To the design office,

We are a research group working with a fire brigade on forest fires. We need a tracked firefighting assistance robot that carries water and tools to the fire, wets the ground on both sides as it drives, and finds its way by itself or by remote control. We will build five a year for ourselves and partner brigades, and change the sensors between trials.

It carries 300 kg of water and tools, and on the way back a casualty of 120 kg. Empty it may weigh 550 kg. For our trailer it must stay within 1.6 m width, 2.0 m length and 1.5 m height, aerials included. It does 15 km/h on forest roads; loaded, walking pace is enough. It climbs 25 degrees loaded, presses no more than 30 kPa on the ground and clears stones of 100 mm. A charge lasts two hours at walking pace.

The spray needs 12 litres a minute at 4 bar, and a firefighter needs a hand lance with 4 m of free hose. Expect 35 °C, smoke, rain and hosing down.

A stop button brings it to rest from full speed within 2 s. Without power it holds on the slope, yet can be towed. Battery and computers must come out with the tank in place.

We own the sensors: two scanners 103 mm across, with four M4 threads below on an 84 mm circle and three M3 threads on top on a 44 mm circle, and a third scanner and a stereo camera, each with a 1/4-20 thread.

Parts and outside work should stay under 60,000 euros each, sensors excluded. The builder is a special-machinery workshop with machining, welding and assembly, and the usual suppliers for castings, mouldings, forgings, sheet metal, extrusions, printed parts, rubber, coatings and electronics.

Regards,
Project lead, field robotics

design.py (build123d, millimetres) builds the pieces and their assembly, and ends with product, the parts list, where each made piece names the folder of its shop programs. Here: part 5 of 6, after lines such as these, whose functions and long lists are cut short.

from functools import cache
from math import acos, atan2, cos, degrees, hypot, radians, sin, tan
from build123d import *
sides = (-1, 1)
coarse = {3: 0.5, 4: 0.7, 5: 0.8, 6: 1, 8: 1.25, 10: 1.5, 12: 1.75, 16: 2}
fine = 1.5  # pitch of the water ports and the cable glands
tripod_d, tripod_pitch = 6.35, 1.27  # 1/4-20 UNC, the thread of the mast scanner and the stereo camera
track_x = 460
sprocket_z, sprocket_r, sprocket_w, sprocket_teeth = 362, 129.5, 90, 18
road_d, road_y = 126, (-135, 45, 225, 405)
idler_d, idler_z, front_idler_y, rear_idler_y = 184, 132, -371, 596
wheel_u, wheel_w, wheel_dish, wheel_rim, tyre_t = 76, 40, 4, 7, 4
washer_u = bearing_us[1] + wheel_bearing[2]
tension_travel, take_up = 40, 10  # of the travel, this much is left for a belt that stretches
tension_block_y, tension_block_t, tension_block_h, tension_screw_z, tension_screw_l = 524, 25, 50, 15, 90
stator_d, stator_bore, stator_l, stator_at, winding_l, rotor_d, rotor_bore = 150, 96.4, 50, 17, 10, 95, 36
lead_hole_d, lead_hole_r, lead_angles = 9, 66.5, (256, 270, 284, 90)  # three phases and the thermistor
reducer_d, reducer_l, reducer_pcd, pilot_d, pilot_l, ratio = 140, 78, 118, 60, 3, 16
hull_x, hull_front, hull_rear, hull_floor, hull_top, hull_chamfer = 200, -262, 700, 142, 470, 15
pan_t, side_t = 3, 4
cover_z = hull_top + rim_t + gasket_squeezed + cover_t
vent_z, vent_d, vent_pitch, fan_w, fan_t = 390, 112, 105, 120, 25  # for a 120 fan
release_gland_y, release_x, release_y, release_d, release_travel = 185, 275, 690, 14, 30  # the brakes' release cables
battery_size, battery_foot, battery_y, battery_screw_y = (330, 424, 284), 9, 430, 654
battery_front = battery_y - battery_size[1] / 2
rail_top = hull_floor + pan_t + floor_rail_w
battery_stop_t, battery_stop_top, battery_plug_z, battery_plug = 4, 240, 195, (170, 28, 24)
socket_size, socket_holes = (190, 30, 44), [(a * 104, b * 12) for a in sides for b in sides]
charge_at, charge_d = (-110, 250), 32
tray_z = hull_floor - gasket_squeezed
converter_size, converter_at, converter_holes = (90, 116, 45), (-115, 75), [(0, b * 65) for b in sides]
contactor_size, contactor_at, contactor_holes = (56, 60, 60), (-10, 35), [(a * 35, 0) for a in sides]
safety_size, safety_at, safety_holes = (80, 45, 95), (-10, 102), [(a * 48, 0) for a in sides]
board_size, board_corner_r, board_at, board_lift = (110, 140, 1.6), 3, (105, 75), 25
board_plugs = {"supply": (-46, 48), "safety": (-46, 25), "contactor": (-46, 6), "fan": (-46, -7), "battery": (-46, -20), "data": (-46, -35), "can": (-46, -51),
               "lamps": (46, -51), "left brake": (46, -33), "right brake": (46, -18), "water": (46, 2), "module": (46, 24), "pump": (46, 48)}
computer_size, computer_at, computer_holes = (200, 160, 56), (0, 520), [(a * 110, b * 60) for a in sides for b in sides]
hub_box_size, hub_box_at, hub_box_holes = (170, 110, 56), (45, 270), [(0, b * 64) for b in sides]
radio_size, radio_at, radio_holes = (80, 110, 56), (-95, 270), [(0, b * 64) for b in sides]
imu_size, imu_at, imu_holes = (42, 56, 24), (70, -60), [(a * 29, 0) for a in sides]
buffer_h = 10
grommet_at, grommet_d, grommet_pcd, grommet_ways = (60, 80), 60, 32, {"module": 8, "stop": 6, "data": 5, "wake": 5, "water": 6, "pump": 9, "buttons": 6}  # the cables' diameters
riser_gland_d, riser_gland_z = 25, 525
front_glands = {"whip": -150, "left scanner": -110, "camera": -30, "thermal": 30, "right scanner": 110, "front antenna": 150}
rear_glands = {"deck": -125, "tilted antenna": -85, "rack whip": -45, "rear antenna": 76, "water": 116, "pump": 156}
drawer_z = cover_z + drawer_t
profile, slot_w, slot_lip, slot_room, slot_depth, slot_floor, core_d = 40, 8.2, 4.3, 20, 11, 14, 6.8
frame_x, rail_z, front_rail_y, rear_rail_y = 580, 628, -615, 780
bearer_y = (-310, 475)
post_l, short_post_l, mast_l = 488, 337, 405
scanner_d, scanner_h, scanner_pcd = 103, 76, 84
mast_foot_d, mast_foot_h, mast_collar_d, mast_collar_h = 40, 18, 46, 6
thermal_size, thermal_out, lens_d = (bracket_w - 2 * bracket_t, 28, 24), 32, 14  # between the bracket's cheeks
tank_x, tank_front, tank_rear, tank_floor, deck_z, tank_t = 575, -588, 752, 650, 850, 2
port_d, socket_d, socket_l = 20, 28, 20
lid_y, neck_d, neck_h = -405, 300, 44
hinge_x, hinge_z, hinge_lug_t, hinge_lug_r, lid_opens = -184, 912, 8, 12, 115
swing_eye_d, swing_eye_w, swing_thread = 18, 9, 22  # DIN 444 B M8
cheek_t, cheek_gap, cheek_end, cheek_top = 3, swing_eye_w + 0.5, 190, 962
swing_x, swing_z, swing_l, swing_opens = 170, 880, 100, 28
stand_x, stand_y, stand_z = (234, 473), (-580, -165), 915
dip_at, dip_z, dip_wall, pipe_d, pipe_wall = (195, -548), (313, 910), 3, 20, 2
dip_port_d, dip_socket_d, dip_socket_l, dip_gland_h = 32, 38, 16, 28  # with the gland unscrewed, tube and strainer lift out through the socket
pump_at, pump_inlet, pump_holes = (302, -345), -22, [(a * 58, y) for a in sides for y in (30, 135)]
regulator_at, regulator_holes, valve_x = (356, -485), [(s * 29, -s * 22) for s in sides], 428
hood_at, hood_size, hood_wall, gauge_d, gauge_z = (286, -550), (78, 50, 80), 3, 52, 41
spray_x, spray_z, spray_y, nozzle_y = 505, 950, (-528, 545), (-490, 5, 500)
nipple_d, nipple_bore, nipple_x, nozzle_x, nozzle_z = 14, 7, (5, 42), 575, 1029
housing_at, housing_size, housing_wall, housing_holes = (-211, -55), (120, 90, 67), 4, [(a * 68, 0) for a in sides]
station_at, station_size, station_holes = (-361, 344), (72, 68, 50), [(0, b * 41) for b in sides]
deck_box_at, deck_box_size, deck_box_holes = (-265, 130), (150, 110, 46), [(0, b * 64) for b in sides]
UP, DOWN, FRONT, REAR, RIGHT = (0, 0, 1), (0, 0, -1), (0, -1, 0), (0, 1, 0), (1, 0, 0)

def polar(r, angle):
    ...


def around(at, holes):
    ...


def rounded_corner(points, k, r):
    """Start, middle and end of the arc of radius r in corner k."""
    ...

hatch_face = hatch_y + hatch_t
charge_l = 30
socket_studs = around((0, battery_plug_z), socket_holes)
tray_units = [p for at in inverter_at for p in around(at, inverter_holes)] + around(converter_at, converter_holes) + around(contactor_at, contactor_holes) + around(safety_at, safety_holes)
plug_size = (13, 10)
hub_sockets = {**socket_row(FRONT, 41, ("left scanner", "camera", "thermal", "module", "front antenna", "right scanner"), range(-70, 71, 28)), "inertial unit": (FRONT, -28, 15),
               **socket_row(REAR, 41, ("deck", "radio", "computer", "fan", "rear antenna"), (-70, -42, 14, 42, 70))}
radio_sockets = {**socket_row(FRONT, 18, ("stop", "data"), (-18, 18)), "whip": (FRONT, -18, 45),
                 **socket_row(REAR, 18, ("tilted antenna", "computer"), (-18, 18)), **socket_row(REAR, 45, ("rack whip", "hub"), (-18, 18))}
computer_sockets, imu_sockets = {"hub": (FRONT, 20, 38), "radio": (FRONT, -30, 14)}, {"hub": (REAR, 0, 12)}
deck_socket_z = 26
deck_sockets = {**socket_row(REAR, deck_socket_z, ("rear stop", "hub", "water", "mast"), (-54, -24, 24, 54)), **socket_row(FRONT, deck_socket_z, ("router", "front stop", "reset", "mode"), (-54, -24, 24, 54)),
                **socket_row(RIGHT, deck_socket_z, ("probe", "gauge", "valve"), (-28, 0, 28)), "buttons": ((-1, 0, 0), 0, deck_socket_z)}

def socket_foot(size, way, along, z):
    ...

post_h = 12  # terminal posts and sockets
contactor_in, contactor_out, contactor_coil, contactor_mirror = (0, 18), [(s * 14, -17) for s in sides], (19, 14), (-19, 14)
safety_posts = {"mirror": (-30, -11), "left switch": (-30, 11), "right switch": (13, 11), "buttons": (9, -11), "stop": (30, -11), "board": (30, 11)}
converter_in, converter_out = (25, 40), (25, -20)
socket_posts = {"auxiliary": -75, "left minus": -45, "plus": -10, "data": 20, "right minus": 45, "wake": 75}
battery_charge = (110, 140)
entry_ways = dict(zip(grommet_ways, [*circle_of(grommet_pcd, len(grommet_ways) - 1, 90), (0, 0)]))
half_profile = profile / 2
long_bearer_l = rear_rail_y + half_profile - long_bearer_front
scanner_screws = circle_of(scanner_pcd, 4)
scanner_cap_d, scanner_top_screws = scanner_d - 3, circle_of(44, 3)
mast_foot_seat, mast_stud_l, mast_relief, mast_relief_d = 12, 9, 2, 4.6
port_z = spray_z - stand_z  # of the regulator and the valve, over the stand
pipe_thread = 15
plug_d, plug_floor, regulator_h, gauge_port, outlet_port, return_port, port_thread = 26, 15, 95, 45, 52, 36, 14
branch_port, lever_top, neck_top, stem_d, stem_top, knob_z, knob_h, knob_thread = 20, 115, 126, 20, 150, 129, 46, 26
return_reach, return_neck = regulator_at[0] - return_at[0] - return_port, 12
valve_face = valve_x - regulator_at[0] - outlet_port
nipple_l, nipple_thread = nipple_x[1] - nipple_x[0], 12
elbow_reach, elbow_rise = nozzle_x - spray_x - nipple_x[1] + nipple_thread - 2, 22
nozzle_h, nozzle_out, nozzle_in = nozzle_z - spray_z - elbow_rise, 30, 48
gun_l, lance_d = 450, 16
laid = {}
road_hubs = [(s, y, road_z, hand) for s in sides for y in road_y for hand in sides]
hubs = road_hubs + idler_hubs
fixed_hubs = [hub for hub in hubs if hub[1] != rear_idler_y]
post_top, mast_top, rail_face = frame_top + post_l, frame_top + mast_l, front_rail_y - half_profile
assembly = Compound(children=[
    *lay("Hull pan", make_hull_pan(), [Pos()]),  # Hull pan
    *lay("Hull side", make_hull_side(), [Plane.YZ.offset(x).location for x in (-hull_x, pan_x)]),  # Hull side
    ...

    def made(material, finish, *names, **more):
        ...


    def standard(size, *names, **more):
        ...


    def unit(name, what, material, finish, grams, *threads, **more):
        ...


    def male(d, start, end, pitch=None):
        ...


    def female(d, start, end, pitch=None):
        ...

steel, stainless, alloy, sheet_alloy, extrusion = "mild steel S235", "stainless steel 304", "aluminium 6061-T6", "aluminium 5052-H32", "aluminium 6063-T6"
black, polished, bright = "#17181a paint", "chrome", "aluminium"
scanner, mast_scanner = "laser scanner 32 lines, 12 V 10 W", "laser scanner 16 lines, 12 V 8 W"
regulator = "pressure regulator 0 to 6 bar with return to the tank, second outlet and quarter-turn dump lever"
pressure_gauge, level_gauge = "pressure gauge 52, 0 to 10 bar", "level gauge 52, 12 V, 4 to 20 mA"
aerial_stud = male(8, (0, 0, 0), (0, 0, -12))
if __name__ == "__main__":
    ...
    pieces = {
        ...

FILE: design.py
        **unit("Inverter", "sealed motor inverter 100 V, 100 A, 140 A peak, CAN, with a wired quick-stop input", "aluminium", "#30343a paint", 1700),
        **unit("Converter", "isolated converter 100 V to 24 V 35 A, fused", "aluminium", "aluminium", 1100),
        **unit("Contactor", "contactor 120 V 250 A with precharge and mirror contact, coil 24 V 7 W", "PBT-GF30 V0", "black plastic", 430),
        **unit("Safety controller", "sealed safety controller 24 V 4 W, PL e: ten inputs, two test-pulse outputs, resets on the falling edge, one instant and one off-delayed relay output of 6 A", "PBT-GF30 V0", "#e0b012 plastic", 380),
        **unit("Board spacer", "hexagon spacer M3 x 25, tapped through", "brass", "brass", 4, female(3, (0, 0, 0), (0, 0, board_lift))),
        **unit("Cable entry", "split grommet for a 60 hole, seven cables", "rubber EPDM", "black rubber", 22),
        **unit("Rack grommet", "cable grommet for a 24 hole", "rubber EPDM", "black rubber", 4),
        **unit("Rubber buffer", "rubber buffer 15 x 10, M5 male and female", "steel", "black rubber", 6, male(5, (0, 0, buffer_h), (0, 0, buffer_h + 12)), female(5, (0, 0, 0), (0, 0, 6))),
        **unit("Computer", "sealed finned navigation computer 24 V 60 W, CAN", "aluminium", "#2b2e33 paint", 2400),
        **unit("Sensor hub", "sealed sensor hub 24 V: Ethernet switch, two satellite receivers, fused 12 V outputs", "aluminium", "#8d9298 paint", 900),
        **unit("Radio receiver", "sealed two-band radio remote receiver 24 V with three antenna sockets, two stop relays, start relay and CAN", "PA6-GF30", "#c9a227 plastic", 350),
        **unit("Inertial unit", "sealed inertial measuring unit 5 V", "aluminium", "#d86a1a paint", 55),
        **unit("Master switch", "master switch 24 V for a 22.5 hole", "PA6-GF30", "#a81c1c plastic", 60, male(22, (0, 0, 0), (0, 0, -14), fine)),
        **unit("Master switch nut", "panel nut M22 x 1.5", "PA6-GF30", "black plastic", 3, female(22, (0, 0, 0), (0, 0, 4), fine)),
        **unit("Tie mount", "push-in cable tie mount for a 6 hole", "PA6", "black plastic", 2),

        **made(extrusion, bright, "Long bearer", "Front rail", "Rear rail", "Side rail", "Cross bearer", "Outrigger", "Post", "Short post", "Mast", "Post head", "Riser strip"),
        **made(alloy, bright, "Swivel block", "Tilt block"),
        **made(alloy, black, "Mast foot", threads=[male(tripod_d, (0, 0, mast_foot_h + mast_stud_l), (0, 0, mast_foot_h + mast_relief), tripod_pitch)]),
        **made(sheet_alloy, bright, "Ground plane", "Camera bracket", "Rack plate"),
        **made("acetal (POM)", "#f4f3ee plastic", "Lower shield", "Upper shield"),
        **made(stainless, polished, "Tub", "Sump", "Sump back", "Rear wall", "Front wall", "Sump front", "Deck", "Pump stand", "Lid", "Left carrier", "Right carrier", "Handrail"),
        **made(stainless, "stainless steel", "Long baffle", "Cross baffle", "Deck beam", "Floor boss", "Neck", "Hinge lug", "Swing lug", "Lid cheek", "Lid spacer", "Lid pin", "Brace", "Spray pipe", "Hose tail", "Pipe saddle",
               "Rack foot", "Rack side", "Rack end", "Rack bar"),
        **made(stainless, "stainless steel", "Dip socket", threads=[female(dip_port_d, (0, 0, 0), (0, 0, dip_socket_l), fine)]),
        **made(stainless, "stainless steel", "Tank socket", threads=[female(port_d, (0, 0, 0), (0, 0, socket_l), fine)]),
        **made(stainless, "stainless steel", "Nipple", threads=[male(nipple_d, (0, 0, nipple_l), (0, 0, nipple_l - nipple_thread), fine)]),
        **made(stainless, "stainless steel", "Dip tube", threads=[male(pipe_d, (0, 0, z), (0, 0, z + pipe_thread), fine) for z in (0, dip_z[1] - dip_z[0] - pipe_thread)]),
        **made("rubber EPDM", "black rubber", "Tank strip"),
        **made("foam", "#a9772f rubber", "Lid ring"),  # closed-cell silicone sponge
        **made("PA12", "#eceef0 plastic", "Sensor housing"),
        **made("PA12", "#a9adb2 plastic", "Gauge hood"),
        **made("acrylic", "black plastic", "Visor"),
        **made("acrylic", "white plastic", "Sign"),
        **standard("ISO4762 M4x12", "Scanner screw"),
        **standard("ISO4762 M5x10", "Stand screw", "Plate screw"),
        **standard("ISO4762 M5x25", "Antenna screw", "Mast foot screw"),
        **standard("ISO4032 M5", "Head nut"),
        **standard("ISO4762 M8x14", "Bearer screw"),
        **standard("ISO4762 M8x16", "Gusset screw", "Rack foot screw"),
        **standard("ISO4762 M8x20", "Swivel screw"),
        **standard("ISO4762 M8x40", "Seat screw"),
        **standard("ISO4762 M8x45", "Rail screw", "Post screw"),
        **standard("ISO4762 M8x160", "Outrigger screw"),
        **standard("ISO4762 M10x60", "Tank screw"),
        **standard("ISO7380 M3x8", "Upper shield screw"),
        **standard("ISO7380 M6x25", "Spacer screw"),
        **standard("ISO7380 M6x16", "Rack screw"),
        **standard("ISO7380 M8x12", "Basket screw"),
        **standard("ISO7380 M8x14", "Brace screw", "Bracket screw"),
        **standard("ISO7380 M8x20", "Head screw"),
        **standard("ISO7380 M8x30", "Tilt screw"),
        **standard("ISO10642 M5x16", "Lower shield screw"),
        **standard("ISO7040 M6", "Spacer nut", "Carrier nut", "Deck nut", "Holder nut", "Rack nut", material=stainless, finish="stainless steel"),  # A2, on the wet deck
        **standard("ISO4032 M8", "Antenna nut"),
        **standard("ISO7089 M10", "Tank washer"),
        **standard("DIN6799 6", "Pin clip"),
        **standard("CLINCH M5", "Stand nut", material="hardened stainless steel A286", finish="stainless steel"),  # made for stainless sheet
        **standard("CLINCH M5", "Plate nut"),
        **{k: v for name in ("Bearer nut", "Rail nut", "Post nut") for k, v in unit(name, "slot nut M8 for slot 8", "steel", "zinc steel", 11, female(8, (0, 0, 2.5 - slot_lip), (0, 0, -6 - slot_lip))).items()},
        **{k: v for name in ("Seat washer", "Brace washer", "Bracket washer") for k, v in unit(name, "serrated safety washer 8.4 x 13 x 0.8", "steel", "zinc steel", 0.5).items()},
        **unit("Gusset", "die-cast angle bracket 75 x 75 for profile 40", "aluminium", "#b9bcc2 paint", 150),
        **unit("End cap", "end cap for profile 40 x 40", "PA6", "black plastic", 7),
        **unit("Slot cover", "cover strip for slot 8", "PP", "#8d9096 plastic", 2, flexible=True),
        **unit("Scanner", scanner, "aluminium", "#d8d8d2 paint", 720, *[female(4, (*p, 0), (*p, 8)) for p in scanner_screws],
               *[female(3, (*p, scanner_h), (*p, scanner_h - 7)) for p in scanner_top_screws]),
        **unit("Scanner window", scanner, "PC", "#0b0b0c plastic", 80),
        **unit("Mast scanner", mast_scanner, "aluminium", "aluminium", 770, female(tripod_d, (0, 0, 0), (0, 0, 10), tripod_pitch)),
        **unit("Mast scanner window", mast_scanner, "PC", "#0b0b0c plastic", 60),
        **unit("Satellite antenna", "active two-band satellite antenna 5 V", "ASA", "#3a3e45 plastic", 100),
        **unit("Stereo camera", "stereo camera 5 V 2 W, 120 base", "aluminium", "#141516 paint", 166, female(tripod_d, (0, 0, 0), (0, 0, 9), tripod_pitch)),
        **unit("Camera screw", "button head screw 1/4-20 x 3/8", "stainless steel", "stainless steel", 4, male(tripod_d, (0, 0, 0), (0, 0, -9.5), tripod_pitch)),
        **unit("Thermal camera", "sealed thermal camera 5 V 1 W", "aluminium", "aluminium", 60, *[female(4, (s * thermal_size[0] / 2, 0, 0), (s * (thermal_size[0] / 2 - 9), 0, 0)) for s in sides]),
        **unit("Drain plug", "sealing plug M20 x 1.5", "stainless steel", "stainless steel", 55, male(port_d, (0, 0, 0), (0, 0, -12), fine)),
        **unit("Breather", "tank breather M20 x 1.5", "PA6", "black plastic", 22, male(port_d, (0, 0, 0), (0, 0, -12), fine)),
        **unit("Level probe", "level probe 12 V, 4 to 20 mA, M20 x 1.5", "stainless steel", "stainless steel", 160, male(port_d, (0, 0, 0), (0, 0, -12), fine)),
        **unit("Swing bolt", "swing bolt DIN 444 M8 x 100, A2", "stainless steel", "stainless steel", 45, male(8, (0, 0, swing_l), (0, 0, swing_l - swing_thread))),
        **unit("Star knob", "star knob 56, M8 female", "PA6-GF30", "#a5161f plastic", 45, female(8, (0, 0, 0), (0, 0, 26))),
        **unit("Strainer", "suction strainer 28, M20 x 1.5", "stainless steel", "stainless steel", 60, female(pipe_d, (0, 0, 0), (0, 0, pipe_thread - 3), fine)),
        **unit("Dip gland", "bored-through compression fitting M32 x 1.5 for a 20 tube, with ferrule and EPDM seal", "stainless steel", "stainless steel", 150, male(dip_port_d, (0, 0, 0), (0, 0, -12), fine)),
        **unit("Suction tee", "suction tee with check valve, priming cap and 20 hose tail", "stainless steel", "stainless steel", 500, female(pipe_d, (0, 0, 0), (0, 0, pipe_thread - 2), fine)),
        **unit("Pump", "diaphragm pump 24 V 335 W, 20 l/min at 4 bar, with soft start and pressure switch", "PP", "#232b3a paint", 3900),  # 15 l/min for the six tips, 4 for the lance, 1 returns
        **unit("Regulator", regulator, "PA6-GF30", "#151618 plastic", 260, female(10, (0, -gauge_port, port_z), (0, 12 - gauge_port, port_z), 1),
               *[female(port_d, (s * reach, 0, port_z), (s * (reach - port_thread), 0, port_z), fine) for s, reach in zip(sides, (return_port, outlet_port))]),
        **unit("Regulator plug", regulator, "PA6-GF30", "#151618 plastic", 80, male(stem_d, (0, 0, stem_top), (0, 0, neck_top), fine)),
        **unit("Regulator lever", regulator, "PA6-GF30", "#7b808a plastic", 35),
        **unit("Regulator knob", regulator, "PA6-GF30", "#7b808a plastic", 35, female(stem_d, (0, 0, 0), (0, 0, knob_thread), fine)),
        **unit("Return elbow", "elbow M20 x 1.5 with 20 hose tail and air-bleed cap", "brass", "brass", 210, male(port_d, (return_reach, 0, 0), (return_reach + port_thread - 2, 0, 0), fine)),
        **unit("Pressure gauge", pressure_gauge, "stainless steel", "#1b1c1e paint", 90, male(10, (0, 0, 0), (0, 0, -10), 1)),
        **unit("Pressure dial", pressure_gauge, "aluminium", "#e9e6d8 paint", 5),
        **unit("Level gauge", level_gauge, "ABS", "#1b1c1e plastic", 90, male(gauge_d, (0, 0, -38), (0, 0, -2), 2)),
        **unit("Gauge nut", "ring nut M52 x 2", "ABS", "black plastic", 7, female(gauge_d, (0, 0, 0), (0, 0, 8), 2)),
        **unit("Level dial", level_gauge, "aluminium", "#34373b paint", 5),
        **unit("Solenoid valve", "solenoid valve 24 V 8 W, DN 12, shut without current", "brass", "chrome", 480, male(port_d, (-valve_face, 0, 0), (2 - valve_face - port_thread, 0, 0), fine)),
        **unit("Suction hose", "water hose 20 x 3, 10 bar", "rubber EPDM", "#aebdcb rubber", 55),
        **unit("Pressure hose", "water hose 20 x 3, 10 bar, short", "rubber EPDM", "#aebdcb rubber", 35),
        **unit("Feed hose", "moulded hose bend 20 x 3, 180 degrees, 10 bar", "rubber EPDM", "#aebdcb rubber", 48),
        **unit("Cross hose", "water hose 20 x 3, 10 bar, long", "rubber EPDM", "black rubber", 390),
        **unit("Return hose", "water hose 20 x 3, 10 bar, 86 long", "rubber EPDM", "black rubber", 25),
        **unit("Lance hose", "spray hose 9 x 3, 20 bar, 6.2 m", "rubber EPDM", "black rubber", 810),
        **unit("Lance coupling", "self-sealing quick coupling with 9 hose tail", "brass", "brass", 85),
        **unit("Hose holder", "rubber-lined P-clip DIN 3016, 15, for M6", "stainless steel", "stainless steel", 9),
        **unit("Hose cap", "blanking cap 20, 10 bar", "rubber EPDM", "black rubber", 9),
        **unit("Hose clip", "worm-drive hose clip 20-32, A2", "stainless steel", "stainless steel", 14),
        **unit("Lance hose clip", "worm-drive hose clip 10-16, A2", "stainless steel", "stainless steel", 8),
        **unit("Elbow", "elbow M14 x 1.5, female and male", "brass", "#8a8378 paint", 110, female(nipple_d, (-elbow_reach, 0, 0), (nipple_thread - elbow_reach, 0, 0), fine), male(14, (0, 0, elbow_rise), (0, 0, elbow_rise + 10), fine)),
        **unit("Nozzle body", "double nozzle body", "brass", "brass", 330, female(14, (0, 0, 0), (0, 0, 11), fine), female(10, (nozzle_out, 0, nozzle_h), (nozzle_out - 9, 0, nozzle_h), 1), female(10, (-nozzle_in, 0, nozzle_h), (9 - nozzle_in, 0, nozzle_h), 1)),
        **unit("Nozzle tip", "flat-fan nozzle 2.5 l/min at 4 bar", "acetal", "#e0b012 plastic", 3, male(10, (0, 0, 0), (0, 0, -8), 1)),
        **unit("Drip stop", "diaphragm drip stop", "brass", "chrome", 30, male(10, (0, 0, 0), (0, 0, -8), 1)),
        **unit("Lance clip", "pipe clip 16, M6 female", "PA6", "black plastic", 10, female(6, (0, 0, 0), (0, 0, 14))),
        **unit("Spray gun", "hand spray gun with lever valve and coupling nipple, 4 l/min at 4 bar", "PA6-GF30", "#151618 plastic", 450, female(14, (0, 0, gun_l), (0, 0, gun_l - 14), fine)),
        **unit("Lance", "spray lance 660", "stainless steel", "chrome", 520, male(14, (0, 0, 0), (0, 0, -12), fine)),
        **unit("Router", "outdoor mesh router 24 V 12 W with antenna", "ASA", "#16181d plastic", 800),
        **unit("Deck box", "sealed distribution box with Ethernet switch, fuses, and plain through terminals for the stop circuit", "PC", "#16181d plastic", 600),
        **unit("Stop station", "stop button enclosure", "PC", "#16181d plastic", 130, female(22, (0, 0, station_size[2]), (0, 0, station_size[2] - 10), fine)),
        **unit("Stop button", "mushroom stop button 22, two opening contacts 24 V 6 A", "PA6", "#c8302a plastic", 45, male(22, (0, 0, 0), (0, 0, -14), fine)),
        **unit("Stop button nut", "panel nut M22 x 1.5", "PA6-GF30", "black plastic", 3, female(22, (0, 0, 0), (0, 0, 4), fine)),
        **unit("Reset button", "sealed push button 12, closing contact 24 V 2 A", "PA6", "#1f4fa8 plastic", 6, male(12, (0, 0, 0), (0, 0, -10), 0.75)),
        **unit("Mode switch", "sealed toggle switch 12, 24 V 6 A", "brass", "chrome", 18, male(12, (0, 0, 7), (0, 0, -housing_wall), 0.75)),
        **unit("Switch nut", "panel nut M12 x 0.75", "brass", "chrome", 2, female(12, (0, 0, 0), (0, 0, 4), 0.75)),
        **unit("Whip antenna", "whip antenna 868 MHz on an M8 stud", "ASA", "black plastic", 50, aerial_stud),
        **unit("Rod antenna", "rod antenna 2.4 GHz on an M8 stud", "ASA", "black plastic", 30, aerial_stud),
        **unit("Tilted antenna", "hinged rod antenna 433 MHz on an M8 stud", "ASA", "#23262a plastic", 45, aerial_stud),
        **unit("Deck socket", "sealed deck socket with cap, on an M8 stud", "PA6", "black plastic", 70, aerial_stud),
        **unit("Strap", "rubber-coated polyester webbing strap 50 x 2 with quick-release buckle and looped ends", "rubber EPDM", "#c8302a rubber", 450),
    }

    # ------------------------------------------------------------ Bodies, joints and joins

    def every(*names):
        return [f"{name}-{k + 1}" for name in names for k in range(len(laid[name]))]

    def place_of(copy):
        name, _, number = copy.rpartition("-")
        return laid[name][int(number) - 1]

    def on_side(s, *names):
        return [copy for copy in every(*names) if s * place_of(copy).position.X > 0]

    def hands(name):
        """The left and the right half of the copies."""
        copies = every(name)
        return dict(zip(sides, (copies[:len(copies) // 2], copies[len(copies) // 2:])))

    def one(s, name):
        return on_side(s, name)[0]

    def at_hub(hub, *names):
        """The copies that belong to one wheel."""
        s, y, z, hand = hub
        spots = {copy: place_of(copy).position for copy in on_side(s, *names)}
        return [copy for copy, p in spots.items() if abs(p.Y - y) < 1 and hand * (p.X - s * track_x) > 0]

    def near_y(y, *names):
        return [copy for copy in every(*names) if abs(place_of(copy).position.Y - y) < profile]

    def pairs(first, second, how):
        return [[a, b, how] for a, b in zip(every(first), every(second))]

    def onto(name, other, how):
        return [[copy, other, how] for copy in every(name)]

    side_name = {-1: "left", 1: "right"}
    wheel_name = {hub: f"{side_name[hub[0]]} {'road wheel ' + str(road_y.index(hub[1]) + 1) if hub in road_hubs else 'front idler' if hub in fixed_hubs else 'rear idler'} {'outer' if hub[0] == hub[3] else 'inner'}" for hub in hubs}
    bodies, joints, joins, couples, followers, stops, drives = {"carrier": ["Hull pan-1"]}, [], [], [], [], [], []

    for s in sides:
        side, axis_at = side_name[s], [s * track_x, 0, sprocket_z]
        bodies[f"{side} sprocket"] = on_side(s, "Sprocket", "Sprocket hub", "Sprocket bush", "Sprocket washer", "Sprocket screw", "Output shaft", "Shaft washer", "Shaft screw", "Hub key", "Stub key", "Hub bearing inner", "Reducer carrier")
        bodies[f"{side} rotor"] = on_side(s, "Rotor", "Rotor shaft", "Motor key", "Front bearing inner", "Rear bearing inner", "Reducer sun", "Brake disc", "Encoder disc")
        bodies[f"{side} axle clamp"] = at_hub((s, rear_idler_y, idler_z, s), "Axle screw")
        sliding = ("Axle", "Tension yoke", "Sleeve", "Wheel bearing inner", "Bearing spacer", "Axle washer", "Axle screw")
        bodies[f"{side} tension"] = [copy for copy in on_side(s, *sliding) if copy in near_y(rear_idler_y, *sliding) and copy not in bodies[f"{side} axle clamp"]]
        bodies[f"{side} brake release"] = on_side(s, "Release handle")
        bodies[f"{side} tension screw"], bodies[f"{side} locknut"] = on_side(s, "Tension screw"), on_side(s, "Tension locknut")
        screw_at, travel, per_mm = [s * track_x, tension_block_y, idler_z], [take_up - tension_travel, take_up], 360 / coarse[16]
        joints += [
            {"name": f"{side} sprocket", "type": "hinge", "on": "carrier", "moves": f"{side} sprocket", "at": axis_at, "axis": [1, 0, 0]},
            {"name": f"{side} rotor", "type": "hinge", "on": "carrier", "moves": f"{side} rotor", "at": [s * (hull_x + stator_at), 0, sprocket_z], "axis": [1, 0, 0]},
            # the range is that of the axle in its slots; backed off further, the screw comes out of its block
            {"name": f"{side} tension screw", "type": "screw", "on": "carrier", "moves": f"{side} tension screw", "at": screw_at, "axis": list(REAR), "pitch": coarse[16],
             "range": [mm * per_mm for mm in travel], "after": {f"{side} locknut": -take_up * per_mm, f"{side} axle clamp": 180}, "holds_by": on_side(s, "Tension locknut", "Tension block")},
            {"name": f"{side} locknut", "type": "screw", "on": f"{side} tension screw", "moves": f"{side} locknut", "at": screw_at, "axis": list(REAR), "pitch": coarse[16], "range": [-take_up * per_mm, 0]},
            {"name": f"{side} tension", "type": "slide", "on": "carrier", "moves": f"{side} tension", "at": [s * track_x, rear_idler_y, idler_z], "axis": list(REAR), "range": travel},
            # half a turn of the rear axle's outer screw frees the plates; tight, it clamps them between yoke and sleeves
            {"name": f"{side} axle clamp", "type": "screw", "on": f"{side} tension", "moves": f"{side} axle clamp", "at": [s * (track_x + washer_u), rear_idler_y, idler_z], "axis": [s, 0, 0],
             "pitch": coarse[10], "range": [0, 180]},
            {"name": f"{side} brake release", "type": "slide", "on": "carrier", "moves": f"{side} brake release", "at": [s * release_x, release_y, sprocket_z], "axis": list(REAR),
             "range": [0, release_travel], "holds_by": on_side(s, "Release handle", "Release fitting")},
        ]
        followers.append({"joint": f"{side} tension", "between": on_side(s, "Tension yoke", "Tension screw"), "toward": -1})  # the belt pulls the yoke against the screw
        couples.append({"follows": f"{side} rotor", "drive": f"{side} sprocket", "ratio": ratio, "between": on_side(s, "Reducer sun", "Reducer carrier"), "unit": True})
        # 23 and 33 Nm x 16 x 0.95. The inverter holds the power to 4.4 kW, so the rated torque lasts to 5.8 km/h; at 15 km/h the winding gives 94 V, under the battery's.
        # Fins, reducer and the steel that they are bolted to shed about 12 W/K, so 600 W of loss brings the housing to 85 C on a 35 C day; the thermistor then lowers the current.
        # The brakes hold 352 Nm a side, which is 0.69 g loaded, and close only after the inverters' ramp. The controller allows 6 km/h while the level probe reads over half full,
        # while the mode switch is set for a casualty, who is strapped to the handrails, and down slopes of more than 5 degrees.
        drives.append({"joint": f"{side} sprocket", "by": on_side(s, "Stator", "Rotor"), "rated": 350, "peak": 500, "speed": 1760, "brake": True})
        joins += [[copy, one(s, "Output shaft"), "press"] for copy in on_side(s, "Hub bearing inner", "Sprocket hub")]
        joins += [[copy, one(s, seat), "press"] for name, seat in (("Sprocket bush", "Sprocket"), ("Flange dowel", "Bearing flange"), ("Housing dowel", "Motor housing"), ("Cap plug", "Bearing cap"), ("Guard nut", "Hull side")) for copy in on_side(s, name)]
        joins += [[ring_copy, seat, "press"] for name in ("Hub bearing outer", "Shaft seal") for ring_copy, seat in zip(on_side(s, name), on_side(s, "Bearing flange", "Bearing cap"))]
        joins += [[copy, one(s, "Hull side"), "weld"] for copy in on_side(s, "Arm lug", "Release tab") + hands("Side rib")[s] + every("Cross tube")]
        joins += [[copy, one(s, "Long baffle"), "weld"] for copy in hands("Deck beam")[s]]

    for hub in hubs:
        s, y, z, hand = hub
        name, (body, tyre) = wheel_name[hub], at_hub(hub, "Road wheel", "Idler wheel", "Road tyre", "Idler tyre")
        bodies[name] = [body, tyre, *at_hub(hub, "Wheel bearing outer", "Wheel cap")]
        joints.append({"name": name, "type": "hinge", "on": "carrier" if hub in fixed_hubs else f"{side_name[s]} tension", "moves": name, "at": [s * track_x + hand * (wheel_u + washer_u) / 2, y, z], "axis": [1, 0, 0]})
        couples.append({"follows": name, "drive": f"{side_name[s]} sprocket", "between": [tyre, one(s, "Sprocket")], "belt": one(s, "Track belt")})
        joins += [[tyre, body, "glue"], *[[copy, body, "press"] for copy in at_hub(hub, "Wheel bearing outer")], *[[copy, body, "snap"] for copy in at_hub(hub, "Wheel cap")]]

    hoses = [copy for copy in every("Suction hose", "Pressure hose", "Feed hose", "Cross hose", "Return hose") for _ in sides] + ["Hose cap-1"]
    hose_tails = ["Suction tee-1", "Pump-1", "Regulator-1", "Pump-1", "Solenoid valve-1", "Hose tail-3", "Hose tail-2", "Hose tail-4", "Hose tail-5", "Return elbow-1", "Hose tail-1"]
    pipe_tails = {s: [copy for copy in on_side(s, "Hose tail") if copy != "Hose tail-5"] for s in sides}
    joins += [  # hull and riser are MAG and TIG welded
        *onto("Hull side", "Hull pan-1", "weld"), *onto("Hull side", "Hull rim-1", "weld"), ["Hull rim-1", "Hull pan-1", "weld"], *onto("Floor rail", "Hull pan-1", "weld"), *onto("Riser end", "Riser-1", "weld"),
        *[[copy, "Battery stop-1", "weld"] for copy in every("Hull pan", "Hull side", "Floor rail")], *onto("Socket stud", "Battery stop-1", "press"), *onto("Tie mount", "Riser-1", "snap"),
        *[[copy, "Hull rim-1", "weld"] for copy in every("Side rib") + ["Cross tube-2"]], *onto("Riser strip", "Hull rim-1", "glue"),
        ["Drawer face-1", "Drawer-1", "weld"], *onto("Basket end", "Hose basket-1", "weld"), *onto("Closed nut", "Hull pan-1", "press"), *onto("Cover stud", "Hull cover-1", "press"),
        *[[copy, "Power tray-1", "press"] for copy in every("Tray stud", "Board stud")], *[[copy, "Drawer-1", "press"] for copy in every("Drawer stud", "Buffer stud")],
        ["Hatch gasket-1", "Battery hatch-1", "glue"], ["Tray gasket-1", "Power tray-1", "glue"],
        *[[copy, "Hull pan-1", "glue"] for copy in every("Left lamp", "Right lamp")], ["Cable entry-1", "Hull cover-1", "snap"], *onto("Rack grommet", "Rack plate-1", "snap"),
        *pairs("Stator", "Motor housing", "press"), *pairs("Rotor", "Rotor shaft", "press"), *pairs("Front bearing inner", "Rotor shaft", "press"), *pairs("Rear bearing inner", "Rotor shaft", "press"),
        *pairs("Encoder disc", "Rotor shaft", "glue"), *pairs("Wave washer", "End shield", "press"),
        # the tank is TIG welded with backing gas, and its outer seams are ground and polished
        *[[copy, "Tub-1", "weld"] for copy in every("Sump", "Sump back", "Rear wall", "Front wall", "Deck", "Long baffle", "Cross baffle", "Deck beam", "Floor boss")],
        *[[copy, "Sump-1", "weld"] for copy in every("Sump back", "Sump front") + ["Tank socket-1"]], ["Front wall-1", "Sump front-1", "weld"],
        *[["Deck-1", copy, "weld"] for copy in every("Rear wall", "Front wall", "Long baffle", "Cross baffle", "Deck beam", "Rack foot", "Neck", "Hinge lug", "Pump stand", "Dip socket") + ["Tank socket-2", "Tank socket-3", "Hose tail-5"]],
        *[[long, cross, "weld"] for long in every("Long baffle") for cross in every("Cross baffle")],
        *[[boss_copy, cross, "weld"] for y in bearer_y for boss_copy in near_y(y, "Floor boss") for cross in near_y(y, "Cross baffle")],
        *onto("Hinge lug", "Neck-1", "weld"), *onto("Swing lug", "Neck-1", "weld"), *onto("Lid cheek", "Lid-1", "weld"), ["Lid ring-1", "Lid-1", "glue"],
        *[[copy, other, "weld"] for s, carrier in zip(sides, every("Left carrier", "Right carrier")) for copy in on_side(s, "Nipple", "Pipe saddle") for other in (one(s, "Spray pipe"), carrier)],
        *[[copy, one(s, "Spray pipe"), "weld"] for s in sides for copy in pipe_tails[s]],
        *[[copy, side, "weld"] for side in every("Rack side") for copy in every("Rack end", "Rack bar")], *pairs("Handrail", "Rack side", "weld"),
        *[[copy, rail, "press"] for copy in every("Strap") for rail in every("Handrail")],
        *onto("Deck stud", "Deck-1", "press"),  # stainless clinch studs; their flush heads are then seal-welded on the inside
        *onto("Stand nut", "Pump stand-1", "press"), *onto("Plate nut", "Rack plate-1", "press"),
        *[[cap, bar, "press"] for cap, bar in zip(every("End cap"), ["Front rail-1"] * 2 + ["Rear rail-1"] * 2 + ["Short post-1"])],
        *[[cover, bar, "snap"] for cover, bar in zip(every("Slot cover"), [copy for y in bearer_y for copy in near_y(y, "Outrigger")] + ["Rear rail-1"] * 2)],
        *pairs("Pin clip", "Lid pin", "snap"), *onto("Lance clip", "Lance-1", "snap"),
        ["Sign-1", "Front wall-1", "glue"], ["Sign-2", "Tub-1", "glue"], ["Visor-1", "Sensor housing-1", "glue"],
        *[[copy, end, "press"] for copy, end in zip(hoses, hose_tails)], *[[clip, copy, "clamp"] for clip, copy in zip(every("Hose clip"), hoses)],
        *[["Lance hose-1", end, "press"] for end in every("Regulator", "Lance coupling")], *[[clip, "Lance hose-1", "clamp"] for clip in every("Lance hose clip", "Hose holder")],
        ["Dip gland-1", "Dip tube-1", "crimp"],
    ]

    knob_turns, knob_off = 3, 15  # turns that free the bolt, and that take the knob off
    bodies |= {
        "lid": every("Lid", "Lid ring", "Lid cheek") + [copy for name in ("Lid spacer", "Spacer screw", "Spacer nut") for copy in every(name)[:2]],
        "swing bolt": every("Swing bolt"), "star knob": every("Star knob"), "water valve": every("Regulator plug", "Regulator lever"), "pressure knob": every("Regulator knob"),
    }
    joints += [
        {"name": "swing bolt", "type": "hinge", "on": "carrier", "moves": "swing bolt", "at": [swing_x, lid_y, swing_z], "axis": list(REAR), "range": [0, swing_opens],
         "after": {"star knob": 360 * knob_turns}, "holds_by": ["Star knob-1", "Lid cheek-1"]},
        {"name": "star knob", "type": "screw", "on": "swing bolt", "moves": "star knob", "at": [swing_x, lid_y, cheek_top], "axis": list(UP), "pitch": coarse[8], "range": [0, 360 * knob_off], "comes_out": True},
        {"name": "lid", "type": "hinge", "on": "carrier", "moves": "lid", "at": [hinge_x, lid_y, hinge_z], "axis": list(FRONT), "range": [0, lid_opens],
         "after": {"star knob": 360 * knob_turns, "swing bolt": swing_opens}, "holds_by": "hand"},
        {"name": "water valve", "type": "hinge", "on": "carrier", "moves": "water valve", "at": [*regulator_at, spray_z], "axis": list(UP), "range": [0, 90], "holds_by": every("Regulator plug", "Regulator")},
        {"name": "pressure knob", "type": "screw", "on": "water valve", "moves": "pressure knob", "at": [*regulator_at, stand_z + knob_z], "axis": list(UP), "pitch": fine,
         "range": [360 * (neck_top - knob_z) / fine, 360 * 4], "holds_by": every("Regulator knob", "Regulator plug")},
    ]
    stops += [{"joint": "lid", "at": 0, "between": ["Lid cheek-1", "Swing lug-1"]}, {"joint": "lid", "at": lid_opens, "between": ["Lid spacer-1", "Hinge lug-1"]}, {"joint": "swing bolt", "at": swing_opens, "between": ["Swing bolt-1", "Lid spacer-3"]}]

    # ------------------------------------------------------------ Order of assembly
    # Screws without a locknut or safety washer go in with thread locker, and water ports with thread sealant. The drive's flanges, its screws
    # in the hull, and the hub's face on the output shaft are bedded in flange sealant. Bearing flange, reducer and motor housing are pushed home on their spring pins in a press;
    # the pins go in packed with grease.
    # With the tank in place, the power tray comes out below, the battery (two screws) and the drawer at the rear, and a belt sideways once its outer wheels are off.
    # The rack's leads and the stop buttons' cable are plugged into the deck box before the rack is set down. To clean the strainer, the suction hose and the gland are undone, and the dip tube is lifted out.

    def put(copies, way=UP, travel=150):
        return {"put": every(copies) if isinstance(copies, str) else copies, "from": list(way), "travel": travel}

    def first(copies):
        return {"put": every(copies) if isinstance(copies, str) else copies}

    def axial(copies, travel=60):
        """Screws, nuts and the like come along their own z; those that point the same way share a step."""
        ways = {}
        for copy in every(copies) if isinstance(copies, str) else copies:
            ways.setdefault(tuple(round(v, 4) + 0.0 for v in Plane(place_of(copy)).z_dir), []).append(copy)
        return [put(some, way, travel) for way, some in ways.items()]

    def group(name, steps, way, travel):
        return [{"group": name, "steps": steps}, put([f"@{name}"], way, travel)]

    def near_post(post, name):
        at = place_of(post).position
        return [copy for copy in near_y(at.Y, name) if abs(place_of(copy).position.X - at.X) < profile]

    def hose_steps(copy, way, travel=40):
        clips = [clip for clip, on in zip(every("Hose clip"), hoses) if on == copy]
        return group(copy[:-2].lower(), [first([copy]), *[put([clip], -Plane(place_of(clip)).z_dir, 20) for clip in clips]], way, travel)

    def wheel_steps(hub):
        way, back = (hub[3], 0, 0), (-hub[3], 0, 0)
        inner, outer = (list(pair) for pair in zip(at_hub(hub, "Wheel bearing inner"), at_hub(hub, "Wheel bearing outer")))
        return group(wheel_name[hub], [first(at_hub(hub, "Road wheel", "Idler wheel")), put(at_hub(hub, "Road tyre", "Idler tyre"), way, 50),
                                       put(inner, back, 20), put(at_hub(hub, "Bearing spacer"), way, 40), put(outer, way, 30)], way, 100)

    def track_steps(s):
        """One track unit, from its inner plate both ways."""
        side, out, back, key_side = side_name[s], (s, 0, 0), (-s, 0, 0), (0, 0, -s)
        here = lambda *names: on_side(s, *names)
        plates, inners, outers, seals, keys = (here(name) for name in ("Track plate", "Hub bearing inner", "Hub bearing outer", "Shaft seal", "Motor key"))
        return [
            first(plates[:1]),
            *group(f"{side} bearing flange", [
                first(here("Bearing flange")), put(here("Flange dowel"), back, 40),
                *group(f"{side} output shaft", [first(here("Output shaft")), put([inners[0], outers[0]], back, 70), *axial(here("Hub key", "Stub key"), 30)], out, 110),
                put(seals[:1], out, 160)], back, 160),
            *axial(here("Flange screw")),
            put(here("Reducer ring", "Reducer sun", "Reducer carrier"), back, 80),
            *group(f"{side} motor housing", [first(here("Motor housing")), put(here("Stator"), back, 100), put(here("Housing dowel"), out, 30)], back, 50),
            *axial(here("Tie screw"), 200),
            *group(f"{side} rotor", [
                first(here("Rotor shaft")), put(here("Rotor"), back, 170), put(here("Front bearing inner", "Front bearing outer"), out, 60),
                put(here("Rear bearing inner", "Rear bearing outer"), back, 100), put(keys, key_side, 50)], back, 140),
            *group(f"{side} end shield", [first(here("End shield")), put(here("Wave washer"), out, 30)], back, 100),
            *axial(here("Shield screw"), 100), put(here("Brake body", "Brake disc"), back, 80), *axial(here("Brake screw"), 90), *axial(here("Release switch"), 40),
            put(here("Encoder body", "Encoder disc"), back, 40), *axial(here("Encoder screw")),
            put(here("Sprocket hub"), out, 140), *group(f"{side} sprocket", [first(here("Sprocket")), put(here("Sprocket bush"), out, 70)], out, 140),
            *axial(here("Sprocket washer"), 80), *axial(here("Sprocket screw"), 110),
            put(here("Axle"), out, 200), put(here("Axle spacer", "Tension yoke", "Frame post", "Tie post"), out, 200), *axial(here("Tie post screw")[:2]),
            put(here("Tension block"), out, 120), *axial(here("Block screw")[:2]),
            *group(f"{side} tension screw", [first(here("Tension screw")), put(here("Tension locknut"), REAR, 110)], FRONT, 90),
            *group(f"{side} outer plate", [
                first(plates[1:]), put(here("Bearing shim"), out, 30),
                *group(f"{side} bearing cap", [first(here("Bearing cap")), put([inners[1], outers[1]], back, 40), put(seals[1:], back, 20)], out, 30),
                *axial(here("Cap screw")), *axial(here("Cap nut"), 30)], out, 100),
            *axial(here("Shaft washer"), 30), *axial(here("Shaft screw")), *axial(here("Cap plug"), 20),
            *axial(here("Block screw")[2:] + here("Tie post screw")[2:]), put(here("Track arm"), back, 200), *axial(here("Arm screw"), 160),
            *axial(here("Sleeve")), put(here("Track belt"), out, 400),
            *[step for hub in hubs if hub[0] == s for step in wheel_steps(hub)],
            *axial(here("Axle washer")), *axial(here("Axle screw"), 70), *axial(here("Wheel cap")),
        ]

    glands = {k: [copy for copy in every("Cable gland", "Thin lead gland", "Stop cable gland") if k * place_of(copy).position.Y > 0] for k in sides}
    order = [
        first("Hull pan"), *axial("Closed nut", 20), put("Floor rail", UP, 360), *group("battery stop", [first("Battery stop"), put("Socket stud", REAR, 30)], UP, 360),
        *group("left side", [first(["Hull side-1"]), *axial(on_side(-1, "Guard nut"), 20)], (-1, 0, 0), 40), put("Cross tube", RIGHT, 40),
        *group("right side", [first(["Hull side-2"]), *axial(on_side(1, "Guard nut"), 20)], RIGHT, 40), put("Side rib", UP, 340),
        put("Hull rim", UP, 40), *[put(on_side(s, "Arm lug", "Release tab"), (s, 0, 0), 40) for s in sides],
        put("Nose plate", FRONT, 30), *axial("Nose screw"), put(every("Left lamp", "Right lamp"), FRONT, 30),
        {"put": every("Battery socket"), "path": [[0, -30, 0], [0, 0, 340]]}, *axial("Socket nut", 40),
        put(every("Release fitting", "Release handle"), REAR, 70), *axial("Release nut", 60), *axial("Release gland", 30),
        *[put(on_side(s, "Motor guard"), (s, 0, 0), 40) for s in sides], *axial("Guard screw"),  # the motors are then pushed into their guards
        *[step for s in sides for step in (*group(f"{side_name[s]} track unit", track_steps(s), (s, 0, 0), 200), {"put": on_side(s, "Drive screw"), "path": [[-130 * s, 0, 0], [0, 0, 300]]})],
        *axial("Arm bolt", 80), *axial("Arm nut", 40),
        *group("power tray", [
            first("Power tray"), put(every("Tray stud", "Board stud", "Bilge valve"), DOWN, 30), put("Tray gasket", UP, 20), put("Tray stop", UP, 20),
            put(every("Inverter", "Converter", "Contactor", "Safety controller")), *axial("Tray nut", 120),
            *axial("Board spacer", 100), put("Controller board"), *axial("Board screw", 100)], DOWN, 130),
        *axial("Tray screw", 30),
        {"put": every("Fan"), "path": [[0, 40, 0], [0, 0, 200]]}, put(["Vent hood-1"], FRONT, 50), *axial("Fan screw", 50),
        put(every("Battery", "Battery catch"), REAR, 560), *axial("Battery screw", 360),
        *group("hatch", [
            first("Battery hatch"), put("Hatch gasket", FRONT, 20), put("Hatch stop", FRONT, 20), put(["Vent hood-2"], REAR, 40), *axial("Hood screw", 40),
            *axial("Charge socket"), *axial("Charge socket nut", 40)], REAR, 120),
        *axial("Hatch screw"), put("Riser strip", UP, 20), put("Hull gasket"), put("Cover stop", UP, 20),
        *group("cover", [first("Hull cover"), put("Cover stud", DOWN, 30), put("Cable entry", UP, 30), put("Inertial unit", UP, 40)], UP, 100),
        *axial("Cover screw"),
        *group("drawer", [
            first("Drawer"), put("Drawer face", UP, 20), put(every("Drawer stud", "Buffer stud"), DOWN, 30), put("Drawer fan", UP, 80), put("Drawer cowl", REAR, 20), *axial("Cowl screw", 40),
            *axial("Rubber buffer"), put(every("Computer", "Sensor hub", "Radio receiver")), *axial("Drawer nut", 100), *axial(glands[1], 40)], UP, 100),
        put("Drawer button", UP, 40), *axial("Cover nut", 100), *axial("Drawer screw"),
        *group("riser", [
            first("Riser"), put("Riser end", DOWN, 100), *axial(glands[-1]), *axial("Master switch"), *axial("Master switch nut", 50), *axial("Tie mount", 20),
            *[step for s in sides for step in group(f"{side_name[s]} long bearer", [first(on_side(s, "Long bearer")), put(on_side(s, "Bearer nut"), REAR, long_bearer_l)], UP, 40)],
            *axial("Bearer screw", 120)], UP, 150),
        *axial("Riser screw", 150),

        *group("frame", [
            first(["Side rail-1"]), put("Cross bearer", (1, 0, 0), 40), put(["Side rail-2"], (1, 0, 0), 40),
            *group("front rail", [first("Front rail"), put(near_y(front_rail_y, "Rail nut"), (1, 0, 0), 2 * frame_x)], FRONT, 40),
            *group("rear rail", [first("Rear rail"), put(near_y(rear_rail_y, "Rail nut"), (1, 0, 0), 2 * frame_x)], REAR, 40), *axial("Rail screw", 70)], UP, 60),
        *axial("Seat washer", 40), *axial("Seat screw", 70), put("Outrigger", UP, 60), put("Tank strip", UP, 30),
        {"group": "tank", "steps": [
            first("Tub"), put("Floor boss", UP, 220), put("Cross baffle", UP, 220), put("Long baffle", UP, 220), put("Deck beam", UP, 80),
            *group("sump", [first("Sump"), put("Sump back", REAR, 30), put(["Tank socket-1"], DOWN, 30)], DOWN, 30),
            put("Rear wall", REAR, 30), put("Front wall", FRONT, 40), put("Sump front", FRONT, 40),
            *group("deck", [
                first("Deck"), put("Deck stud", DOWN, 30), put(every("Neck", "Dip socket", "Rack foot") + ["Tank socket-2", "Tank socket-3", "Hose tail-5"], UP, 60), put(every("Hinge lug", "Swing lug"), UP, 100),
                *group("pump stand", [first("Pump stand"), *axial("Stand nut", 90)], UP, 100)], UP, 100),
            *axial("Drain plug"), *axial("Breather"), *axial("Level probe", 260), *axial("Sign", 20)]},
        {"put": ["@tank"], "path": [[0, 0, 3], [0, 12, 0], [0, 0, 450]]}, *axial("Tank washer", 30), *axial("Tank screw", 75),

        put(["Lid spacer-3"], UP, 60),
        *group("lid", [first("Lid"), put("Lid cheek", UP, 80), put(every("Lid spacer")[:2], UP, 60), *axial(every("Spacer screw")[:2], 40), *axial(every("Spacer nut")[:2], 30), put("Lid ring", DOWN, 40)], UP, 80),
        *axial(["Spacer screw-3"], 35), *axial(["Spacer nut-3"], 30), {"put": every("Swing bolt"), "path": [[4.5, 0, 0], [0, 0, 130]]}, put("Lid pin", FRONT, 30), *[put([copy], UP, 14) for copy in every("Pin clip")], put("Star knob", UP, 40),

        *axial("Lance clip", 40), *group("lance", [first("Spray gun"), put("Lance", REAR, 30)], UP, 60),
        *[step for s, carrier in zip(sides, ("Left carrier", "Right carrier")) for step in group(f"{side_name[s]} spray pipe", [
            first(on_side(s, "Spray pipe")), *[put([copy], -Plane(place_of(copy)).z_dir, 20) for copy in pipe_tails[s]],
            put(on_side(s, "Nipple"), (s, 0, 0), 30), put(on_side(s, "Pipe saddle"), DOWN, 30), put(carrier, DOWN, 120), put(on_side(s, "Elbow"), (s, 0, 0), 30), *axial(on_side(s, "Nozzle body"), 30),
            *axial(on_side(s, "Nozzle tip", "Drip stop"), 30)], UP, 60)],
        *axial("Carrier nut", 40),
        *group("dip tube", [first("Dip tube"), put("Strainer", DOWN, 30), put("Dip gland", UP, 80), put("Suction tee", UP, 30)], UP, 620),
        *hose_steps("Return hose-1", UP, 110),
        *group("regulator", [
            first(every("Regulator", "Regulator plug", "Regulator lever", "Regulator knob")), put("Solenoid valve", RIGHT, 30), put("Return elbow", (-1, 0, 0), 30),
            put(every("Pressure gauge", "Pressure dial"), FRONT, 30)], UP, 60),
        *group("level gauge", [first("Gauge hood"), put(every("Level gauge", "Level dial"), FRONT, 60), put("Gauge nut", REAR, 70)], UP, 100), *axial(every("Stand screw")[len(pump_holes):], 200),
        *hose_steps("Suction hose-1", REAR), *hose_steps("Pressure hose-1", REAR), {"put": every("Pump"), "path": [[0, 30, 0], [0, 0, 150]]}, *axial(every("Stand screw")[:len(pump_holes)], 150),
        *hose_steps("Feed hose-1", FRONT), *hose_steps("Hose cap-1", FRONT), *hose_steps("Cross hose-1", REAR),
        *group("basket", [first("Hose basket"), *[put(on_side(s, "Basket end"), (s, 0, 0), 20) for s in sides]], REAR, 40), {"put": every("Basket screw"), "path": [[0, 30, 0], [0, 0, 120]]},
        {"put": every("Lance hose"), "in_place": "threaded"}, {"put": every("Lance hose clip", "Hose holder"), "along": "Lance hose-1"}, *axial("Holder nut", 40), put("Lance coupling", UP, 40),

        put(every("Router", "Deck box"), UP, 60), *axial("Deck nut", 80),
        *group("rack", [
            first(["Rack side-1"]), put(every("Rack end", "Rack bar"), (1, 0, 0), 40), put(["Rack side-2"], (1, 0, 0), 40), put("Handrail", UP, 30),
            *group("rack plate", [
                first("Rack plate"), *axial("Plate nut", 20), put("Rack grommet", UP, 20), put("Stop station", UP, 40), *axial(every("Plate screw")[len(housing_holes):], 80),
                *group("sensor housing", [
                    first("Sensor housing"), put("Visor", FRONT, 20), put(["Stop button-1"], UP, 60), *axial("Stop button nut", 80), put("Reset button", UP, 30),
                    put("Mode switch", DOWN, 100), *axial("Switch nut", 80)], UP, 80),
                *axial(every("Plate screw")[:len(housing_holes)], 100), put(["Stop button-2"], UP, 60),
                put(every("Rod antenna", "Tilted antenna", "Deck socket") + ["Whip antenna-2"], UP, 30), *axial("Antenna nut", 30)], UP, 130),
            *axial("Rack screw"), *axial("Rack nut", 50)], UP, 150),
        *axial("Rack foot screw", 130), {"put": every("Strap"), "in_place": "threaded"},

        *[step for k, copy in enumerate(every("Post", "Short post")) for step in group(f"post {k + 1}", [first([copy]), put(near_post(copy, "Post nut"), UP, post_l)], UP, 60)],
        put("Mast", UP, 60), *axial("Post screw", 70), put("Gusset", UP, 120), *axial("Gusset screw", 90),
        *[put(on_side(s, "Brace"), (s, 0, 0), 60) for s in sides], *axial("Brace washer", 20), *axial("Brace screw", 40), *axial("Outrigger screw", 190), *axial("End cap", 30), *axial("Slot cover", 20),
        put("Swivel block", FRONT, 40), *axial("Swivel screw", 100),
        *[step for s in sides for step in group(f"{side_name[s]} scanner", [
            first(on_side(s, "Tilt block")), *axial(on_side(s, "Lower shield"), 30), *axial(on_side(s, "Lower shield screw"), 30), *axial(on_side(s, "Scanner", "Scanner window"), 30),
            *axial(on_side(s, "Scanner screw"), 60), *axial(on_side(s, "Upper shield"), 30), *axial(on_side(s, "Upper shield screw"), 30)], (s, 0, 0), 80)],
        *axial("Tilt screw", 50), put(["Whip antenna-1"], UP, 30),
        *[step for k, way in enumerate(((1, 0, 0), (1, 0, 0), REAR)) for step in group(f"post head {k + 1}", [
            first([f"Post head-{k + 1}"]), {"put": [f"Head screw-{k + 1}"], "path": [[0, 0, 23], [40 * v for v in way]]}], UP, 40)],
        put("Ground plane", UP, 30), put("Satellite antenna", UP, 30), *axial("Antenna screw", 40),
        put("Mast foot", UP, 30), *axial("Mast foot screw", 40),
        *[{"put": [copy], "path": [[0, 0, -14], list(Plane(place_of(f"Post head-{k // 2 + 1}")).y_dir * 30 * sides[k % 2])]} for k, copy in enumerate(every("Head nut"))],
        put(every("Mast scanner", "Mast scanner window"), UP, 30),
        put("Camera bracket", FRONT, 40), *axial("Bracket washer", 70), *axial("Bracket screw", 70), put("Stereo camera", UP, 40), *axial("Camera screw", 60),
        put("Thermal camera", FRONT, 60), *axial("Thermal screw", 30),
    ]

    # ------------------------------------------------------------ Cables
    # 100 V, 100 A, 150 A peak: battery, with its relay and a 150 A fuse in its service disconnect > blind-mate socket > contactor with precharge > two inverters (16 mm2 each);
    #     three phases of 16 mm2 (100 A, 140 A peak) from each inverter to its stator; thermistor and encoder (5 V) to the same inverter.
    #     Both poles float, and the battery watches their insulation; a strap bonds tray and inverters to the hull, and its two screws the battery's case.
    #     The charge socket (32 A, from a charger off the robot) leads by 2 x 4 mm2 to a fused inlet of the battery; its pilot contact locks the drives.
    #     The battery's management sends charge, cell temperatures, insulation alarm and charge limit over CAN. Charging ends at 90%, which leaves 0.9 kWh, or 390 m of
    #     descent with a full tank, for braking; the controller holds the downhill speed to what the charge limit takes, and stops the robot before that runs out.
    # 24 V, 35 A: converter, fed by the battery's fused auxiliary outlet > controller board (6 mm2). The board switches the contactor coil (0.3 A), both brakes (1.2 A each),
    #     the lamps (0.4 A), the solenoid valve (0.4 A) and, by a 20 A fuse, a 35 A relay and a cable of its own (2.5 mm2), the pump (14 A). It feeds the fan (0.3 A),
    #     the safety controller (0.2 A) and the sensor hub (6 A), and through this the drawer's fan, computer, radio and deck box.
    # 12 V, 5 A and 5 V, 3 A: sensor hub and deck box > scanners, cameras, satellite antennas, inertial unit, level probe and gauge.
    #     The probe's 4 to 20 mA pass the gauge and go, with the mode switch and the valve, from the deck box to the board ("water").
    # Stop circuit: both mushroom buttons and the reset button are wired to the safety controller by a cable of their own ("buttons", 8 x 0.25 mm2, M12 plugs of 8 poles).
    #     Plain terminals in the deck box put the two mushrooms in series, in each of two channels: cores 1 and 2 lead from test output A to input 1, cores 3 and 4 from
    #     test output B to input 2, and cores 5 and 6 from 24 V through the reset button to input 3. A pulled plug, a broken core or a short between the channels is a stop.
    #     Inputs 4 to 6 read the radio's two stop relays and its start relay ("stop"), 7 and 8 the switch on each brake release, and 9 the contactor's mirror contact.
    #     Any stop opens the safety controller's output RUN at once: pump and valve go off, and by a wire in their CAN leads the inverters brake
    #     to rest in 1.4 s from any speed, which is 0.3 g from 15 km/h. Its output SAFE opens 1.5 s later, and drops contactor and brakes. While a brake is released by hand, neither output closes.
    #     After a mushroom or a brake release only the reset button beside the front mushroom restarts; after a radio stop, or 0.5 s without the link, the transmitter's start key does.
    #     Both count only when they are let go within 2 s of being pressed, so a stuck one starts nothing, and only if the contactor has dropped. The master switch wakes the battery.
    # CAN: inverters ("can") and battery ("battery") < board, board ("data") > radio > computer. Ethernet: scanners, router and thermal camera > sensor hub > computer.
    # Coaxial leads: both whips and the tilted antenna > radio; rod antenna > router; satellite antennas > sensor hub.
    # Without power, each brake is lifted by its release cable, from a T-handle at the rear.
    # Leads to the power tray and the rack have 250 of slack and those to the drawer 550, and all are tied every 200; loops and ties are left out

    def cable(d, *corners, finish="black rubber", r=None):
        """Straight runs between corners, with bends of radius r, or a little over three diameters."""
        points, through = [tuple(c) for c in corners], []
        for k, point in enumerate(points):
            spots = rounded_corner(points, k, r or 3.2 * d)[::2] if 0 < k < len(points) - 1 else [Vector(*point)]
            legs = [(a, a + 1) for a in (k - 1, k) if 0 <= a < len(points) - 1]
            through += [["carrier", [round(v, 2) for v in spot], [round(v, 4) for v in (Vector(*points[b]) - Vector(*points[a])).normalized()]] for spot, (a, b) in zip(spots, legs)]
        return {"d": d, "finish": finish, "through": through}

    def terminal(at, size, post):
        return (at[0] + post[0], at[1] + post[1], tray_z + size[2] + post_h)

    def plug(name):
        return (*around(board_at, [board_plugs[name]])[0], tray_z + board_lift + board_size[2] + 10)

    def pole(name):
        return (socket_posts[name], battery_front - battery_stop_t - socket_size[1] / 2, battery_plug_z + socket_size[2] / 2 + post_h)

    def safety(name):
        return terminal(safety_at, safety_size, safety_posts[name])

    def above(point, z):
        return (point[0], point[1], z)

    def arch(d, start, end, z, *between, **more):
        return cable(d, start, above(start, z), *between, above(end, z), end, **more)

    def from_hull(name, start, z, *onward):
        """Up from start, through its way in the cover's grommet to the height z, and on."""
        way = around(grommet_at, [entry_ways[name]])[0]
        return cable(grommet_ways[name], start, above(start, start[2] + 60), above(way, 400), above(way, z), *onward)

    def at_front(name, y):
        return (front_glands[name], y, riser_gland_z)

    def at_rear(name, y):
        return (rear_glands[name], y, riser_gland_z)

    def onto_deck(name, x, z=riser_gland_z, *between):
        """From a rear gland to the height z, up behind the frame at x, and over the cross hose."""
        return at_rear(name, 615), at_rear(name, behind_rail - 40), *between, (x, behind_rail, z), (x, behind_rail, over_hose), (x, 690, over_hose)

    def sockets_of(at, z, size, sockets):
        """Gives the mouth of a socket by its name, or a point this far in front of it."""
        return lambda name, run=0: tuple(Vector(*at, z) + socket_foot(size, *sockets[name]) + Vector(*sockets[name][0]) * (plug_size[1] + run))

    def lead_hole(s, angle):
        across_axis, along = polar(lead_hole_r, angle)
        return along, sprocket_z - s * across_axis

    orange = {"finish": "#e8641b rubber"}
    hub, deck_box = sockets_of(hub_box_at, drawer_z, hub_box_size, hub_sockets), sockets_of(deck_box_at, deck_z, deck_box_size, deck_sockets)
    computer, radio = sockets_of(computer_at, drawer_z + buffer_h, computer_size, computer_sockets), sockets_of(radio_at, drawer_z, radio_size, radio_sockets)
    imu = sockets_of(imu_at, cover_z, imu_size, imu_sockets)
    winding_x, hub_z = hull_x + stator_at - winding_l, riser_gland_z
    charge_post, charge_y = (battery_charge[0], battery_y + battery_size[1] / 2 + post_h, rail_top + battery_charge[1]), hatch_face - charge_l + 12
    bond_from, (bond_x, bond_z) = tray_units[9], socket_studs[0]
    behind_rail, under_frame, over_hose, on_deck, post_front = rear_rail_y + 34, rail_z - half_profile - 4, 891, deck_z + deck_socket_z, rail_face - 5
    cables = [
        arch(9, pole("plus"), terminal(contactor_at, contactor_size, contactor_in), 275, **orange),
        arch(6, pole("auxiliary"), terminal(converter_at, converter_size, converter_in), 265, **orange),
        arch(10, terminal(converter_at, converter_size, converter_out), plug("supply"), 320),
        arch(4, pole("data"), plug("battery"), 262, (80, 150, 262)),
        arch(6, safety("board"), plug("safety"), 270),
        arch(3, terminal(contactor_at, contactor_size, contactor_mirror), safety("mirror"), 262),
        cable(3, (fan_w / 2, hull_front + pan_t + fan_t / 2, vent_z), (80, -240, 380), (45, -200, 300), (45, 20, 285), above(plug("fan"), 272), plug("fan")),
        arch(4, terminal(contactor_at, contactor_size, contactor_coil), plug("contactor"), 247),
        cable(10, (charge_at[0], charge_y, charge_at[1] + charge_d / 2), (charge_at[0], charge_y, 315), (0, charge_y, 315), (0, charge_y, 400), (charge_post[0], charge_y, 400),
              (charge_post[0], charge_y, charge_post[2]), charge_post, **orange),
        cable(5, (*bond_from, tray_z + 12), (*bond_from, bond_z), (bond_x, 180, bond_z), (bond_x, battery_front - 16, bond_z), finish="#9fb41e rubber"),
    ]
